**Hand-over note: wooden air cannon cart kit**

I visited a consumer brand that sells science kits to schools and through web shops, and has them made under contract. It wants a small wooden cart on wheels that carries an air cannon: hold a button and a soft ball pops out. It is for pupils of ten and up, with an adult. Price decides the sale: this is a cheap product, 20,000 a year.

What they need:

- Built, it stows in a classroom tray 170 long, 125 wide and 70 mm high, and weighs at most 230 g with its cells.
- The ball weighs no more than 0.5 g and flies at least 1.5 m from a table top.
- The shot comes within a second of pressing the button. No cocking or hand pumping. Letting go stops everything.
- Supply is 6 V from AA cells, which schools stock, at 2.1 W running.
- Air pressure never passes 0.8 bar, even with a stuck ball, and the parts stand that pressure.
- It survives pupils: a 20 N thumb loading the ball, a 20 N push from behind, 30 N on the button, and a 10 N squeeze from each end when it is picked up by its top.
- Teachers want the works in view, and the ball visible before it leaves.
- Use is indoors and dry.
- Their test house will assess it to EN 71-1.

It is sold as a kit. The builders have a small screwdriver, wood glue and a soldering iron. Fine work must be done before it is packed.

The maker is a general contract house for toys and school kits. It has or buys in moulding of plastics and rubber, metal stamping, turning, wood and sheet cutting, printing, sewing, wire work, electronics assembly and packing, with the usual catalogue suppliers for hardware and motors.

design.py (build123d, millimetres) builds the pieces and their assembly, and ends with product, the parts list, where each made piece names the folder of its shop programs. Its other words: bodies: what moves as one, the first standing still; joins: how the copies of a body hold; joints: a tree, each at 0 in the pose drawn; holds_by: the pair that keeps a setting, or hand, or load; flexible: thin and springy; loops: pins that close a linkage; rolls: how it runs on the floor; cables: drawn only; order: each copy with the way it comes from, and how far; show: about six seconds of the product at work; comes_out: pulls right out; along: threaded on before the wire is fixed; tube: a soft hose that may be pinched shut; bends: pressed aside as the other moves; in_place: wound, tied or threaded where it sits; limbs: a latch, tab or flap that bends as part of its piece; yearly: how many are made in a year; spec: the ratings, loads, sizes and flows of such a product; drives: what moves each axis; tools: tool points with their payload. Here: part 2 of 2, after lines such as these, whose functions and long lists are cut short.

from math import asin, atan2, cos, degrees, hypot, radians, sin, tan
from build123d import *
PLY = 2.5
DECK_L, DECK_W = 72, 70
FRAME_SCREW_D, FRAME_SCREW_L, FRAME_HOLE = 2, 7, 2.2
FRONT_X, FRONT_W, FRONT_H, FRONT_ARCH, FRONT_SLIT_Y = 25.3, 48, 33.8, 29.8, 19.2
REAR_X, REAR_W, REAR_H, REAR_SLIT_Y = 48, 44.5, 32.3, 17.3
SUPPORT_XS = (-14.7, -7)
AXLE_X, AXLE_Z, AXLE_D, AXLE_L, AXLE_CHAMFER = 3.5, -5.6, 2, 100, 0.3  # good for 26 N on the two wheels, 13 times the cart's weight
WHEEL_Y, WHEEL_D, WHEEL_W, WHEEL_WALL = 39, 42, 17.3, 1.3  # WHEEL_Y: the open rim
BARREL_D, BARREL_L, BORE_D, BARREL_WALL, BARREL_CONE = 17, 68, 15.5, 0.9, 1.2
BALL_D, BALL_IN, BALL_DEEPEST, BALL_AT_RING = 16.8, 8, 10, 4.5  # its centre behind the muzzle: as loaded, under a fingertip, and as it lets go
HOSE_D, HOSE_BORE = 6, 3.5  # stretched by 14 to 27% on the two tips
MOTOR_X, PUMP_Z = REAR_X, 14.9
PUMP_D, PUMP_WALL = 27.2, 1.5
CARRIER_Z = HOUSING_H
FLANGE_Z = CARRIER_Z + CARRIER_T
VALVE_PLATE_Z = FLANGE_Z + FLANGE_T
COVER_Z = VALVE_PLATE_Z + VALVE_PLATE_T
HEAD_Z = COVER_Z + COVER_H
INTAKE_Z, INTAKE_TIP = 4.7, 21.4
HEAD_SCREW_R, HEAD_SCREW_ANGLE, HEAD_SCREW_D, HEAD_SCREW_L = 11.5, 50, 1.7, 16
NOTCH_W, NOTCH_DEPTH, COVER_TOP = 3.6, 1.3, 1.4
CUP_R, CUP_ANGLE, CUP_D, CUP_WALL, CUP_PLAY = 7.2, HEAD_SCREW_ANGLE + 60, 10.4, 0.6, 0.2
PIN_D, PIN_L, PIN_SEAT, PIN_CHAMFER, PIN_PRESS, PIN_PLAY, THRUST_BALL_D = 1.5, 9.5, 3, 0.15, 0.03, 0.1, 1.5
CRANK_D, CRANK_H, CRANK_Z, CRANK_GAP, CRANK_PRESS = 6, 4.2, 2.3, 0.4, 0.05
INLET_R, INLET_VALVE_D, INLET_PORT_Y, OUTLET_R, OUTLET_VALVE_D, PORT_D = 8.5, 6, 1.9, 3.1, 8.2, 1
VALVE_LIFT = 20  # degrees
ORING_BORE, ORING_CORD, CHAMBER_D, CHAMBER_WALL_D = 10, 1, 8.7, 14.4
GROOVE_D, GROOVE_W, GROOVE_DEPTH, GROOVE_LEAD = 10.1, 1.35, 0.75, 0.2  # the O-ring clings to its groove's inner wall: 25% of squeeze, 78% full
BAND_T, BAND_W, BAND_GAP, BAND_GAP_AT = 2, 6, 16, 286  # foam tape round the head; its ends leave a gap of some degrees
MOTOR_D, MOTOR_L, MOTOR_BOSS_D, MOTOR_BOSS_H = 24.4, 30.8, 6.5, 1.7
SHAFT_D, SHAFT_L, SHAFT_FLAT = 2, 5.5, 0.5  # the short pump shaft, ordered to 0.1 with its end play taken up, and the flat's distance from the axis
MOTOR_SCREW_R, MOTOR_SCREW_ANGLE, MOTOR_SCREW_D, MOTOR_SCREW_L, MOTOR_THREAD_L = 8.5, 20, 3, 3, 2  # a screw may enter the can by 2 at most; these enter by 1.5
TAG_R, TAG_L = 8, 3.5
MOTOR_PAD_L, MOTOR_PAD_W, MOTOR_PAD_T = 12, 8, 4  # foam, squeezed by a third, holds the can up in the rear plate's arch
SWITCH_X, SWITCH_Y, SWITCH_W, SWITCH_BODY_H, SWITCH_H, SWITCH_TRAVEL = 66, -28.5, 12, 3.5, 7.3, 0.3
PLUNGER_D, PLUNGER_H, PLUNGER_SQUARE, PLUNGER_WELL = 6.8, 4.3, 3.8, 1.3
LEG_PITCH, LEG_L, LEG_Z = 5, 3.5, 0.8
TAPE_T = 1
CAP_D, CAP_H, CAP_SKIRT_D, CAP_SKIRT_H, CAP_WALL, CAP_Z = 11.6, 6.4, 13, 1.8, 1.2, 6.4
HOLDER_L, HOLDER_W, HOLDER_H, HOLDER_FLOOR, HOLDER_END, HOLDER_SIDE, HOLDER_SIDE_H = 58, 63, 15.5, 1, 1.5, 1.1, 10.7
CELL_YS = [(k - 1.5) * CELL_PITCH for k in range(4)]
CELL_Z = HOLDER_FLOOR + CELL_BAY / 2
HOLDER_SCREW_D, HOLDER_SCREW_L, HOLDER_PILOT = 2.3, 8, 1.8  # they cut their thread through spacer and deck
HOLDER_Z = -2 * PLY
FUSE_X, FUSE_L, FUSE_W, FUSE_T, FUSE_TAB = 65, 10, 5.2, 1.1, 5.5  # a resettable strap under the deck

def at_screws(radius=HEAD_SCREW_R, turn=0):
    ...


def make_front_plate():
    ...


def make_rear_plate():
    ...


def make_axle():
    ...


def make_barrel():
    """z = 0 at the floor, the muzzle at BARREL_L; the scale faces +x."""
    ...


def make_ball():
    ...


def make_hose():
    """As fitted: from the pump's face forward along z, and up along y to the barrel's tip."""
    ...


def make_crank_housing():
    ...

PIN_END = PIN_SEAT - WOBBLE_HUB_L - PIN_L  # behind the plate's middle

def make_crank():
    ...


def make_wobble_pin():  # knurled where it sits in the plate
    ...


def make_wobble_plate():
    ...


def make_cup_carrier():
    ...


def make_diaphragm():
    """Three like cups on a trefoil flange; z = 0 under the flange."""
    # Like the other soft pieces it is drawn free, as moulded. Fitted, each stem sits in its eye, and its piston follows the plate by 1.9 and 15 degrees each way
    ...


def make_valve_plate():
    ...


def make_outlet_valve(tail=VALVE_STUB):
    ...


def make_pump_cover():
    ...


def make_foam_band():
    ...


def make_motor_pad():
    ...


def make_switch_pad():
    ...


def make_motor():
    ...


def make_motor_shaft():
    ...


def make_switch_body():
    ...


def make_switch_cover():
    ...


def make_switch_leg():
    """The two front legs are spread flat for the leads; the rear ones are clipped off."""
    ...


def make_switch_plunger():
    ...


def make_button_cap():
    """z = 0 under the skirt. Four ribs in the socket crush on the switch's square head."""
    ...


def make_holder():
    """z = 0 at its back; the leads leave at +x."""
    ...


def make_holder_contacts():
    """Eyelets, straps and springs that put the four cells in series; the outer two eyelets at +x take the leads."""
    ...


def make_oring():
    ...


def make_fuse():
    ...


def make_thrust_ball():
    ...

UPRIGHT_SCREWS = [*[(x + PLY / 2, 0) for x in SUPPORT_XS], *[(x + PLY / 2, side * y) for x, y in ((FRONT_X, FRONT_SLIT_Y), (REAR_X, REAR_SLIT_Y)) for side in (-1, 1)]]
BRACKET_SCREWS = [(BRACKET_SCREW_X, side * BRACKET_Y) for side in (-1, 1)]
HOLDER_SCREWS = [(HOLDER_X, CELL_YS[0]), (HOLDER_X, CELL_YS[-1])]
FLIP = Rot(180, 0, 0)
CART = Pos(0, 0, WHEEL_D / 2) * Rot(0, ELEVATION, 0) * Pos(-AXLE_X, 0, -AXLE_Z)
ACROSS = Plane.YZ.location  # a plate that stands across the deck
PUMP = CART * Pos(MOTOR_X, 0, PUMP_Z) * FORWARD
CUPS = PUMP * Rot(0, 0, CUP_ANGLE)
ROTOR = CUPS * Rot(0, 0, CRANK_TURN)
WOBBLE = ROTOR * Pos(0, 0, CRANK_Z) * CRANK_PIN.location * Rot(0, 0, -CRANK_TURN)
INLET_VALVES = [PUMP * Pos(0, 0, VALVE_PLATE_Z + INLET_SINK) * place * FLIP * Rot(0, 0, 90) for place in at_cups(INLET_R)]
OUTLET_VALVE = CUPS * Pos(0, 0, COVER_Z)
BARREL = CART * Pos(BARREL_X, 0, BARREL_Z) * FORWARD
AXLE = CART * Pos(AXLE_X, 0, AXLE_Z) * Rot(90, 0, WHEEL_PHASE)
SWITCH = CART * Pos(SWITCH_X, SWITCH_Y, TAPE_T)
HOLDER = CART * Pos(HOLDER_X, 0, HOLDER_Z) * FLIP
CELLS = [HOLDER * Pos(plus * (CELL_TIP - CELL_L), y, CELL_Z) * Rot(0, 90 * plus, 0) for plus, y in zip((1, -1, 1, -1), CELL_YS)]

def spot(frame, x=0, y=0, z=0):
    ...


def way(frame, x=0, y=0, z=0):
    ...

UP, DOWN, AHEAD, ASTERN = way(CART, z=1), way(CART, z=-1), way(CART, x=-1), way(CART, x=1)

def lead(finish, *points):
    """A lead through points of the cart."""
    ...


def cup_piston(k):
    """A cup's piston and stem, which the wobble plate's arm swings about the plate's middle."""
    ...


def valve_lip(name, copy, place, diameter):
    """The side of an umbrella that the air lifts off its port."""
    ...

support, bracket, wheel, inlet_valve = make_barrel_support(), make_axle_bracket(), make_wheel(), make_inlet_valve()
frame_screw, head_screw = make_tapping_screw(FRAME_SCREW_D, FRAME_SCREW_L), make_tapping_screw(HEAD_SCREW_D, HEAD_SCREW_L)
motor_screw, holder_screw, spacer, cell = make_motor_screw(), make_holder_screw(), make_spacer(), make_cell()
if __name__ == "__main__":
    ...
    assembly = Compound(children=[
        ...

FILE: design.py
        CART * Pos(FRONT_X, 0, 0) * ACROSS * make_front_plate(),  # Front plate-1
        CART * Pos(REAR_X, 0, 0) * ACROSS * make_rear_plate(),  # Rear plate-1
        *[CART * Pos(x, 0, 0) * ACROSS * support for x in SUPPORT_XS],  # Barrel support
        *[CART * Pos(0, y + PLY / 2, -PLY) * Plane.XZ.location * bracket for x, y in BRACKET_SCREWS],  # Axle bracket
        *[CART * Pos(x, y, -PLY) * FLIP * frame_screw for x, y in UPRIGHT_SCREWS],  # Frame screw
        *[CART * Pos(x, y, 0) * frame_screw for x, y in BRACKET_SCREWS],  # Frame screw
        AXLE * make_axle(),  # Axle-1
        AXLE * Pos(0, 0, WHEEL_Y) * wheel,  # Wheel-1
        AXLE * FLIP * Pos(0, 0, WHEEL_Y) * wheel,  # Wheel-2
        PUMP * Rot(0, 0, MOTOR_SCREW_ANGLE) * make_motor(),  # Motor-1
        ROTOR * make_motor_shaft(),  # Motor shaft-1
        PUMP * make_crank_housing(),  # Crank housing-1
        *[PUMP * Pos(0, 0, PUMP_WALL) * place * motor_screw for place in PolarLocations(MOTOR_SCREW_R, 2, MOTOR_SCREW_ANGLE)],  # Motor screw
        ROTOR * Pos(0, 0, CRANK_Z) * make_crank(),  # Crank-1
        WOBBLE * Pos(0, 0, PIN_END - THRUST_BALL_D / 2) * make_thrust_ball(),  # Thrust ball-1
        WOBBLE * Pos(0, 0, PIN_END) * make_wobble_pin(),  # Wobble pin-1
        WOBBLE * make_wobble_plate(),  # Wobble plate-1
        PUMP * Pos(0, 0, CARRIER_Z) * make_cup_carrier(),  # Cup carrier-1
        PUMP * Pos(0, 0, FLANGE_Z) * make_diaphragm(),  # Diaphragm-1
        PUMP * Pos(0, 0, VALVE_PLATE_Z) * make_valve_plate(),  # Valve plate-1
        *[place * inlet_valve for place in INLET_VALVES],  # Inlet valve
        OUTLET_VALVE * make_outlet_valve(),  # Outlet valve-1
        PUMP * Pos(0, 0, COVER_Z + GROOVE_DEPTH / 2) * make_oring(),  # O-ring-1
        PUMP * Pos(0, 0, COVER_Z) * make_pump_cover(),  # Pump cover-1
        *[PUMP * Pos(0, 0, HEAD_Z - NOTCH_DEPTH) * place * head_screw for place in at_screws()],  # Head screw
        PUMP * Pos(0, 0, HEAD_Z - BAND_W) * Rot(0, 0, BAND_GAP_AT + BAND_GAP / 2) * make_foam_band(),  # Foam band-1
        CART * Pos(MOTOR_X + PLY + MOTOR_PAD_L / 2, 0, 0) * make_motor_pad(),  # Motor pad-1
        PUMP * Pos(0, 0, HEAD_Z) * make_hose(),  # Hose-1
        BARREL * make_barrel(),  # Barrel-1
        BARREL * Pos(0, 0, BARREL_L - BALL_IN) * make_ball(),  # Ball-1
        SWITCH * Pos(0, 0, -TAPE_T) * make_switch_pad(),  # Switch pad-1
        SWITCH * make_switch_body(),  # Switch-1
        SWITCH * Pos(0, 0, SWITCH_BODY_H) * make_switch_cover(),  # Switch cover-1
        *[SWITCH * Pos(-SWITCH_W / 2, side * LEG_PITCH / 2, LEG_Z) * make_switch_leg() for side in (-1, 1)],  # Switch leg
        SWITCH * make_switch_plunger(),  # Switch plunger-1
        SWITCH * Pos(0, 0, CAP_Z) * make_button_cap(),  # Button cap-1
        *[CART * Pos(x, y, HOLDER_Z) * spacer for x, y in HOLDER_SCREWS],  # Spacer
        CART * Pos(FUSE_X, 0, -PLY) * make_fuse(),  # Fuse-1
        HOLDER * make_holder(),  # Battery holder-1
        HOLDER * make_holder_contacts(),  # Battery contacts-1
        *[CART * Pos(x, y, HOLDER_Z - HOLDER_FLOOR) * FLIP * holder_screw for x, y in HOLDER_SCREWS],  # Holder screw
        *[place * cell for place in CELLS],  # Cell
    ])

WOOD = {"material": "plywood", "finish": "maple"}
CREAM = {"material": "ABS", "finish": "#ddd8c0 plastic"}
MOTOR = f"small brushed DC motor 370, 6 V, 0.35 A, 5500 rpm, with ring varistor, shaft {SHAFT_D} x {SHAFT_L} with a flat of {SHAFT_D / 2 + SHAFT_FLAT}"
TACT = "tactile switch 12 x 12 x 7.3, square head, 2.6 N, 12 V 0.5 A"  # not the common 50 mA grade, which wears early on a motor
CELL_BOX = "battery holder 4 x AA, 58 x 63 x 15.5, leads, 6 V"
LEG_X, TAG_X, EYELET_X, EYELET_Z = SWITCH_X - SWITCH_W / 2 - LEG_L / 2, MOTOR_X + MOTOR_L + TAG_L - 1, DECK_L + 0.3, HOLDER_Z - CELL_Z
FUSE_Y, FUSE_Z = (FUSE_L + FUSE_TAB) / 2, -PLY - FUSE_T

product = {
    "name": "Wooden air cannon cart",
    "yearly": 20000,
    "pieces": {
        "Deck": {"folder": "deck", **WOOD},
        "Front plate": {"folder": "front_plate", **WOOD},
        "Rear plate": {"folder": "rear_plate", **WOOD},
        "Barrel support": {"folder": "barrel_support", **WOOD},
        "Axle bracket": {"folder": "axle_bracket", **WOOD},
        "Spacer": {"folder": "spacer", **WOOD},
        "Axle": {"folder": "axle", "material": "cold-heading steel C10C", "finish": "nickel"},
        "Wheel": {"folder": "wheel", "material": "ABS", "finish": "black plastic"},
        "Ball": {"folder": "ball", "material": "foam", "finish": "white foam"},
        "Crank housing": {"folder": "crank_housing", **CREAM},
        "Crank": {"folder": "crank", "material": "acetal (POM)", "finish": "white plastic"},
        "Wobble pin": {"folder": "wobble_pin", "material": "case-hardening steel 16MnCr5", "finish": "steel"},
        "Wobble plate": {"folder": "wobble_plate", "material": "acetal (POM)", "finish": "white plastic"},
        "Cup carrier": {"folder": "cup_carrier", **CREAM},
        "Diaphragm": {"folder": "diaphragm", "material": "silicone", "finish": "black rubber"},  # usually EPDM, which won't fill so thin a fold
        "Valve plate": {"folder": "valve_plate", **CREAM},
        "Inlet valve": {"folder": "inlet_valve", "material": "silicone", "finish": "black rubber"},
        "Outlet valve": {"folder": "outlet_valve", "material": "silicone", "finish": "black rubber"},
        "Pump cover": {"folder": "pump_cover", **CREAM},
        "Foam band": {"folder": "foam_band", "material": "foam", "finish": "black foam"},
        "Motor pad": {"folder": "motor_pad", "material": "foam", "finish": "black foam"},
        "Switch pad": {"folder": "switch_pad", "material": "foam", "finish": "white foam"},
        "Motor": {"bought": MOTOR, "material": "steel", "finish": "zinc steel", "grams": 48,
                  "threads": [{"male": False, "d": MOTOR_SCREW_D, "pitch": 0.5, "from": [side * MOTOR_SCREW_R, 0, 0], "to": [side * MOTOR_SCREW_R, 0, -MOTOR_THREAD_L]} for side in (-1, 1)]},
        "Motor shaft": {"bought": MOTOR, "material": "steel", "finish": "steel", "grams": 0.25},
        "Switch": {"bought": TACT, "material": "pa6", "finish": "black plastic", "grams": 0.65},
        "Switch cover": {"bought": TACT, "material": "steel", "finish": "blackened steel", "grams": 0.18},
        "Switch leg": {"bought": TACT, "material": "brass", "finish": "nickel", "grams": 0.01},
        "Switch plunger": {"bought": TACT, "material": "pom", "finish": "black plastic", "grams": 0.12},
        "Button cap": {"bought": f"round cap for tactile switch 12 x 12, square socket {PLUNGER_SQUARE}", "material": "ABS", "finish": "#c8201a plastic", "grams": 0.5},
        "Barrel": {"bought": f"syringe barrel 10 ml, {BARREL_D} x {BORE_D} bore, centre luer slip, retaining ring, finger flange trimmed", "material": "PP", "finish": "clear", "grams": 2.6},
        "Battery holder": {"bought": CELL_BOX, "material": "PP", "finish": "black plastic", "grams": 11},
        "Battery contacts": {"bought": CELL_BOX, "material": "spring steel, nickel plated", "finish": "nickel", "grams": 2.5, "flexible": True},
        "Cell": {"bought": "CELL AA", "grams": 23},
        "Fuse": {"bought": "resettable fuse, PTC strap, 15 V, holds 0.7 A, trips at 1.45 A", "material": "nickel", "finish": "nickel", "grams": 0.2},
        "Hose": {"bought": f"silicone tube {HOSE_BORE} x {HOSE_D}, 23 long", "material": "silicone", "finish": "#e6e2d6 rubber", "grams": 0.5, "tube": HOSE_D},
        "O-ring": {"bought": f"ORING {ORING_BORE}x{ORING_CORD}"},
        "Thrust ball": {"bought": f"BALL {THRUST_BALL_D}"},
        "Frame screw": {"bought": f"TAPPING {FRAME_SCREW_D}x{FRAME_SCREW_L}"},
        "Head screw": {"bought": f"TAPPING {HEAD_SCREW_D}x{HEAD_SCREW_L}"},
        "Motor screw": {"bought": f"ISO7045 M{MOTOR_SCREW_D}x{MOTOR_SCREW_L}"},  # with a nylon locking patch
        "Holder screw": {"bought": f"WOOD {HOLDER_SCREW_D}x{HOLDER_SCREW_L}"},
    },
    "bodies": {
        "frame": [],
        "axle": ["Axle-1", "Wheel-1", "Wheel-2"],
        "rotor": ["Motor shaft-1", "Crank-1", "Thrust ball-1"],
        "wobble": ["Wobble plate-1", "Wobble pin-1"],
        "button": ["Switch plunger-1", "Button cap-1"],
        "ball": ["Ball-1"],
    },
    "joins": [
        ["Wheel-1", "Axle-1", "press"], ["Wheel-2", "Axle-1", "press"],
        *[[f"Barrel support-{k}", "Barrel-1", "press"] for k in (1, 2)],
        *[[upright, "Deck-1", "glue"] for upright in ("Barrel support-1", "Barrel support-2", "Front plate-1", "Rear plate-1")],
        ["Crank-1", "Motor shaft-1", "press"], ["Wobble pin-1", "Wobble plate-1", "press"],
        *[[valve, "Valve plate-1", "snap"] for valve in ("Inlet valve-1", "Inlet valve-2", "Inlet valve-3", "Outlet valve-1")],
        ["Foam band-1", "Pump cover-1", "glue"], ["Foam band-1", "Valve plate-1", "glue"],  # self-adhesive tape; the front plate's arch and the deck squeeze it by 35%
        ["Motor pad-1", "Deck-1", "glue"],  # self-adhesive, as is the switch's pad
        ["Hose-1", "Pump cover-1", "press"], ["Hose-1", "Barrel-1", "press"],  # it grips by its own stretch
        *[[f"Cell-{k}", "Battery holder-1", "snap"] for k in range(1, 5)],
        ["Spacer-1", "Deck-1", "glue"], ["Spacer-2", "Deck-1", "glue"], ["Fuse-1", "Deck-1", "glue"],
        ["Switch pad-1", "Deck-1", "glue"], ["Switch-1", "Switch pad-1", "glue"], ["Button cap-1", "Switch plunger-1", "press"],
    ],
    "joints": [
        {"name": "axle", "type": "hinge", "on": "frame", "moves": "axle", "at": spot(AXLE), "axis": [0, 1, 0]},
        {"name": "motor", "type": "hinge", "on": "frame", "moves": "rotor", "at": spot(PUMP), "axis": AHEAD},
        {"name": "wobble", "type": "hinge", "on": "rotor", "moves": "wobble", "at": spot(WOBBLE), "axis": way(WOBBLE, z=1)},
        {"name": "button", "type": "slide", "on": "frame", "moves": "button", "at": spot(SWITCH, z=SWITCH_H), "axis": DOWN, "range": [0, SWITCH_TRAVEL]},
        # The air behind the ball drives it out and ends its way in; the bore's grip keeps it loaded. Past the muzzle it flies on
        {"name": "shot", "type": "slide", "on": "frame", "moves": "ball", "at": spot(BARREL, z=BARREL_L - BALL_IN), "axis": AHEAD,
         "range": [BALL_IN - BALL_DEEPEST, 60], "comes_out": True, "holds_by": "load"},
    ],
    "loops": [
        {"between": ["cup 1", "wobble"], "type": "ball", "at": spot(WOBBLE, CUP_R), "axis": way(WOBBLE, z=1)},
        *[{"between": [f"cup {k + 1}", "wobble"], "type": "slot", "at": spot(WOBBLE * Rot(0, 0, 120 * k), CUP_R), "axis": way(WOBBLE, z=1),
           "along": way(CUPS * Rot(0, 0, 120 * k), y=1)} for k in (1, 2)],  # these two give sideways by a few tenths
    ],
    "limbs": [
        *[cup_piston(k) for k in range(3)],
        *[valve_lip(f"inlet {k}", f"Inlet valve-{k}", place, INLET_VALVE_D) for k, place in enumerate(INLET_VALVES, 1)],
        valve_lip("outlet", "Outlet valve-1", OUTLET_VALVE, OUTLET_VALVE_D),
    ],
    "bends": [[rubber, "Wobble plate-1"] for rubber in ("Diaphragm-1", "cup 1", "cup 2", "cup 3")],
    "rolls": {"along": [1, 0, 0], "wheels": [["axle", "Wheel-1"], ["axle", "Wheel-2"]]},
    "drives": [{"joint": "motor", "by": ["Motor-1", "Motor shaft-1"], "rated": 0.0025, "peak": 0.015, "speed": 33000}],
    "tools": [{"on": "Barrel-1", "at": spot(BARREL, z=BARREL_L), "payload_kg": 0.0005}],
    # One rail: 6 V from four AA cells, 0.35 A running and 1.8 A stalled. The button switches the motor directly, as in all such kits, and letting go stops it.
    # Its contact closes on the start current for a few hundredths of a second, which shortens its life; the motor's varistor quenches the break, and the fuse opens on a stall.
    # Holder plus, red lead, fuse, red lead, switch, red lead, motor, black lead, holder minus. All 26 AWG, soldered.
    "cables": [
        lead("red pvc", (EYELET_X, CELL_YS[-1], EYELET_Z), (75.5, 21, -10), (75, 18, -5.5), (71, 15.5, -3.8), (67, 13.5, -3.8), (FUSE_X, FUSE_Y, FUSE_Z)),
        lead("red pvc", (FUSE_X, -FUSE_Y, FUSE_Z), (67, -12, -3.8), (70.5, -10.5, -3.8), (73.7, -8, -2.5), (74.2, -8, 0.6), (74.5, -11, 2.6), (76, -13, 5), (71, -13.5, 7.3), (62, -13, 6), (55, -10, 1.8),
             (49, -8, 1), (42, -6.5, 0.8), (38.5, -9.5, 1), (42.5, -13.8, 2), (46, -20.5, 2), (49, -25.5, 2), (54, -29.8, 2), (LEG_X, SWITCH_Y - LEG_PITCH / 2, TAPE_T + LEG_Z)),
        lead("red pvc", (LEG_X, SWITCH_Y + LEG_PITCH / 2, TAPE_T + LEG_Z), (53, -25.3, 3), (47.5, -24, 3.6), (44.5, -19, 4), (44, -14, 4.4), (48, -10.8, 3.4), (55, -8, 3.2), (64, -5.7, 1.6),
             (73, -2.5, 1), (80, -1.5, 1.5), (83.5, -3, 6), (83.5, -5.5, 11), (TAG_X, -TAG_R, PUMP_Z)),
        lead("black pvc", (TAG_X, TAG_R, PUMP_Z), (83, 8, 9), (81, 5, 1), (78, -4, -7), (77, -16, -11), (EYELET_X, CELL_YS[0], EYELET_Z)),
    ],
    "order": [
        {"group": "wobble", "steps": [{"put": ["Wobble plate-1"]}, {"put": ["Wobble pin-1"], "from": way(WOBBLE, z=-1), "travel": 10}]},
        # The cups' stems and the valves are pulled home by their tails, one at a time.
        {"group": "cups", "steps": [{"put": ["Cup carrier-1"]}, {"put": ["Diaphragm-1"], "from": AHEAD, "travel": 15}, {"put": ["@wobble"], "from": way(WOBBLE, z=-1), "travel": 15}]},
        {"group": "valves", "steps": [
            {"put": ["Valve plate-1"]},
            {"put": ["Inlet valve-1", "Inlet valve-2", "Inlet valve-3"], "from": ASTERN, "travel": 10},
            {"put": ["Outlet valve-1"], "from": AHEAD, "travel": 10}]},
        {"group": "cover", "steps": [{"put": ["Pump cover-1"]}, {"put": ["O-ring-1"], "from": ASTERN, "travel": 10}]},
        {"group": "pump", "steps": [
            {"put": ["Motor-1", "Motor shaft-1"]},
            {"put": ["Crank housing-1"], "from": AHEAD, "travel": 15},
            {"put": ["Motor screw-1", "Motor screw-2"], "from": AHEAD, "travel": 25},
            {"put": ["Crank-1"], "from": AHEAD, "travel": 25},
            {"put": ["Thrust ball-1"], "from": way(WOBBLE, z=1), "travel": 20},
            {"put": ["@cups"], "from": way(WOBBLE, z=1), "travel": 20},
            {"put": ["@valves"], "from": AHEAD, "travel": 15},
            {"put": ["@cover"], "from": AHEAD, "travel": 15},
            {"put": ["Head screw-1", "Head screw-2", "Head screw-3"], "from": AHEAD, "travel": 30},
            {"put": ["Foam band-1"], "in_place": "wound"},
            {"put": ["Hose-1"], "from": AHEAD, "travel": 15}]},
        # The supports are pressed on to a gauge, tabs in line, before they stand in the deck, so that their feet never bear the pressing.
        {"group": "barrel", "steps": [{"put": ["Barrel-1"]}, *[{"put": [f"Barrel support-{k}"], "from": ASTERN, "travel": 30} for k in (1, 2)]]},
        {"group": "gun", "steps": [{"put": ["@pump"]}, {"put": ["@barrel"], "from": AHEAD, "travel": 15}]},
        {"put": ["Deck-1"]},
        {"put": ["Axle bracket-1", "Axle bracket-2"], "from": DOWN, "travel": 15},
        {"put": ["Frame screw-7", "Frame screw-8"], "from": UP, "travel": 15},
        {"put": ["Motor pad-1"], "from": UP, "travel": 15},
        {"put": ["@gun"], "from": UP, "travel": 45},
        {"put": ["Frame screw-1", "Frame screw-2"], "from": DOWN, "travel": 20},
        {"put": ["Front plate-1", "Rear plate-1"], "from": UP, "travel": 45},
        {"put": [f"Frame screw-{k}" for k in range(3, 7)], "from": DOWN, "travel": 20},
        {"put": ["Switch pad-1"], "from": UP, "travel": 40},
        {"put": ["Switch-1", "Switch cover-1", "Switch leg-1", "Switch leg-2", "Switch plunger-1"], "from": UP, "travel": 40},
        {"put": ["Button cap-1"], "from": UP, "travel": 35},
        {"put": ["Spacer-1", "Spacer-2", "Fuse-1"], "from": DOWN, "travel": 15},
        {"put": ["Battery holder-1", "Battery contacts-1"], "from": DOWN, "travel": 25},
        {"put": ["Holder screw-1", "Holder screw-2"], "from": DOWN, "travel": 30},
        {"put": [f"Cell-{k}" for k in range(1, 5)], "from": DOWN, "travel": 25},
        {"put": ["Axle-1"], "from": [0, -1, 0], "travel": AXLE_L},
        {"put": ["Wheel-1"], "from": [0, -1, 0], "travel": 30},
        {"put": ["Wheel-2"], "from": [0, 1, 0], "travel": 30},
        {"put": ["Ball-1"], "from": AHEAD, "travel": 25},
    ],
    "show": [
        {"move": {"roll": -60}, "seconds": 1.5},
        {"move": {"button": SWITCH_TRAVEL, "outlet": VALVE_LIFT}, "seconds": 0.3},
        {"move": {"motor": 1080, "shot": BALL_IN - BALL_AT_RING}, "seconds": 1.2, "steady": True},
        {"move": {"motor": 1800}, "seconds": 0.8, "steady": True},
        {"move": {"motor": 2160, "shot": 60}, "seconds": 0.4, "steady": True},
        {"move": {"button": 0, "outlet": 0, "roll": 0}, "seconds": 1.5},
    ],
    "spec": {
        "grams": 205,  # an estimate: 113 g of kit and 92 g of cells
        "volts": 6, "watts": 2.1,
        "loads": [{"in": "Barrel-1", "bar": 0.8}, {"in": "Pump cover-1", "bar": 0.8},  # the pump against a stuck ball
                  {"on": "Barrel-1", "newtons": 20, "way": ASTERN, "at": spot(BARREL, z=BARREL_L)},  # a thumb that loads the ball
                  {"on": "Motor-1", "newtons": 20, "way": AHEAD, "at": spot(PUMP, z=-MOTOR_L)},  # a finger that pushes the cart by its motor
                  {"on": "Front plate-1", "newtons": 10, "way": ASTERN, "at": spot(CART, FRONT_X, 0, FRONT_H)},  # the cart picked up by its two plates
                  {"on": "Rear plate-1", "newtons": 10, "way": AHEAD, "at": spot(CART, REAR_X + PLY, 0, REAR_H)},
                  {"on": "Button cap-1", "newtons": 30, "way": DOWN, "at": spot(SWITCH, z=CAP_Z + CAP_H)}],
        "flows": [{"of": "air", "bar": 0.8, "in": spot(PUMP, 0, INTAKE_TIP - 1, INTAKE_Z), "out": spot(BARREL, z=5), "bore": 0.4,
                   "open": {"inlet 1": VALVE_LIFT, "outlet": VALVE_LIFT}, "shut": {"inlet 1": 0, "outlet": 0}}],
    },
}
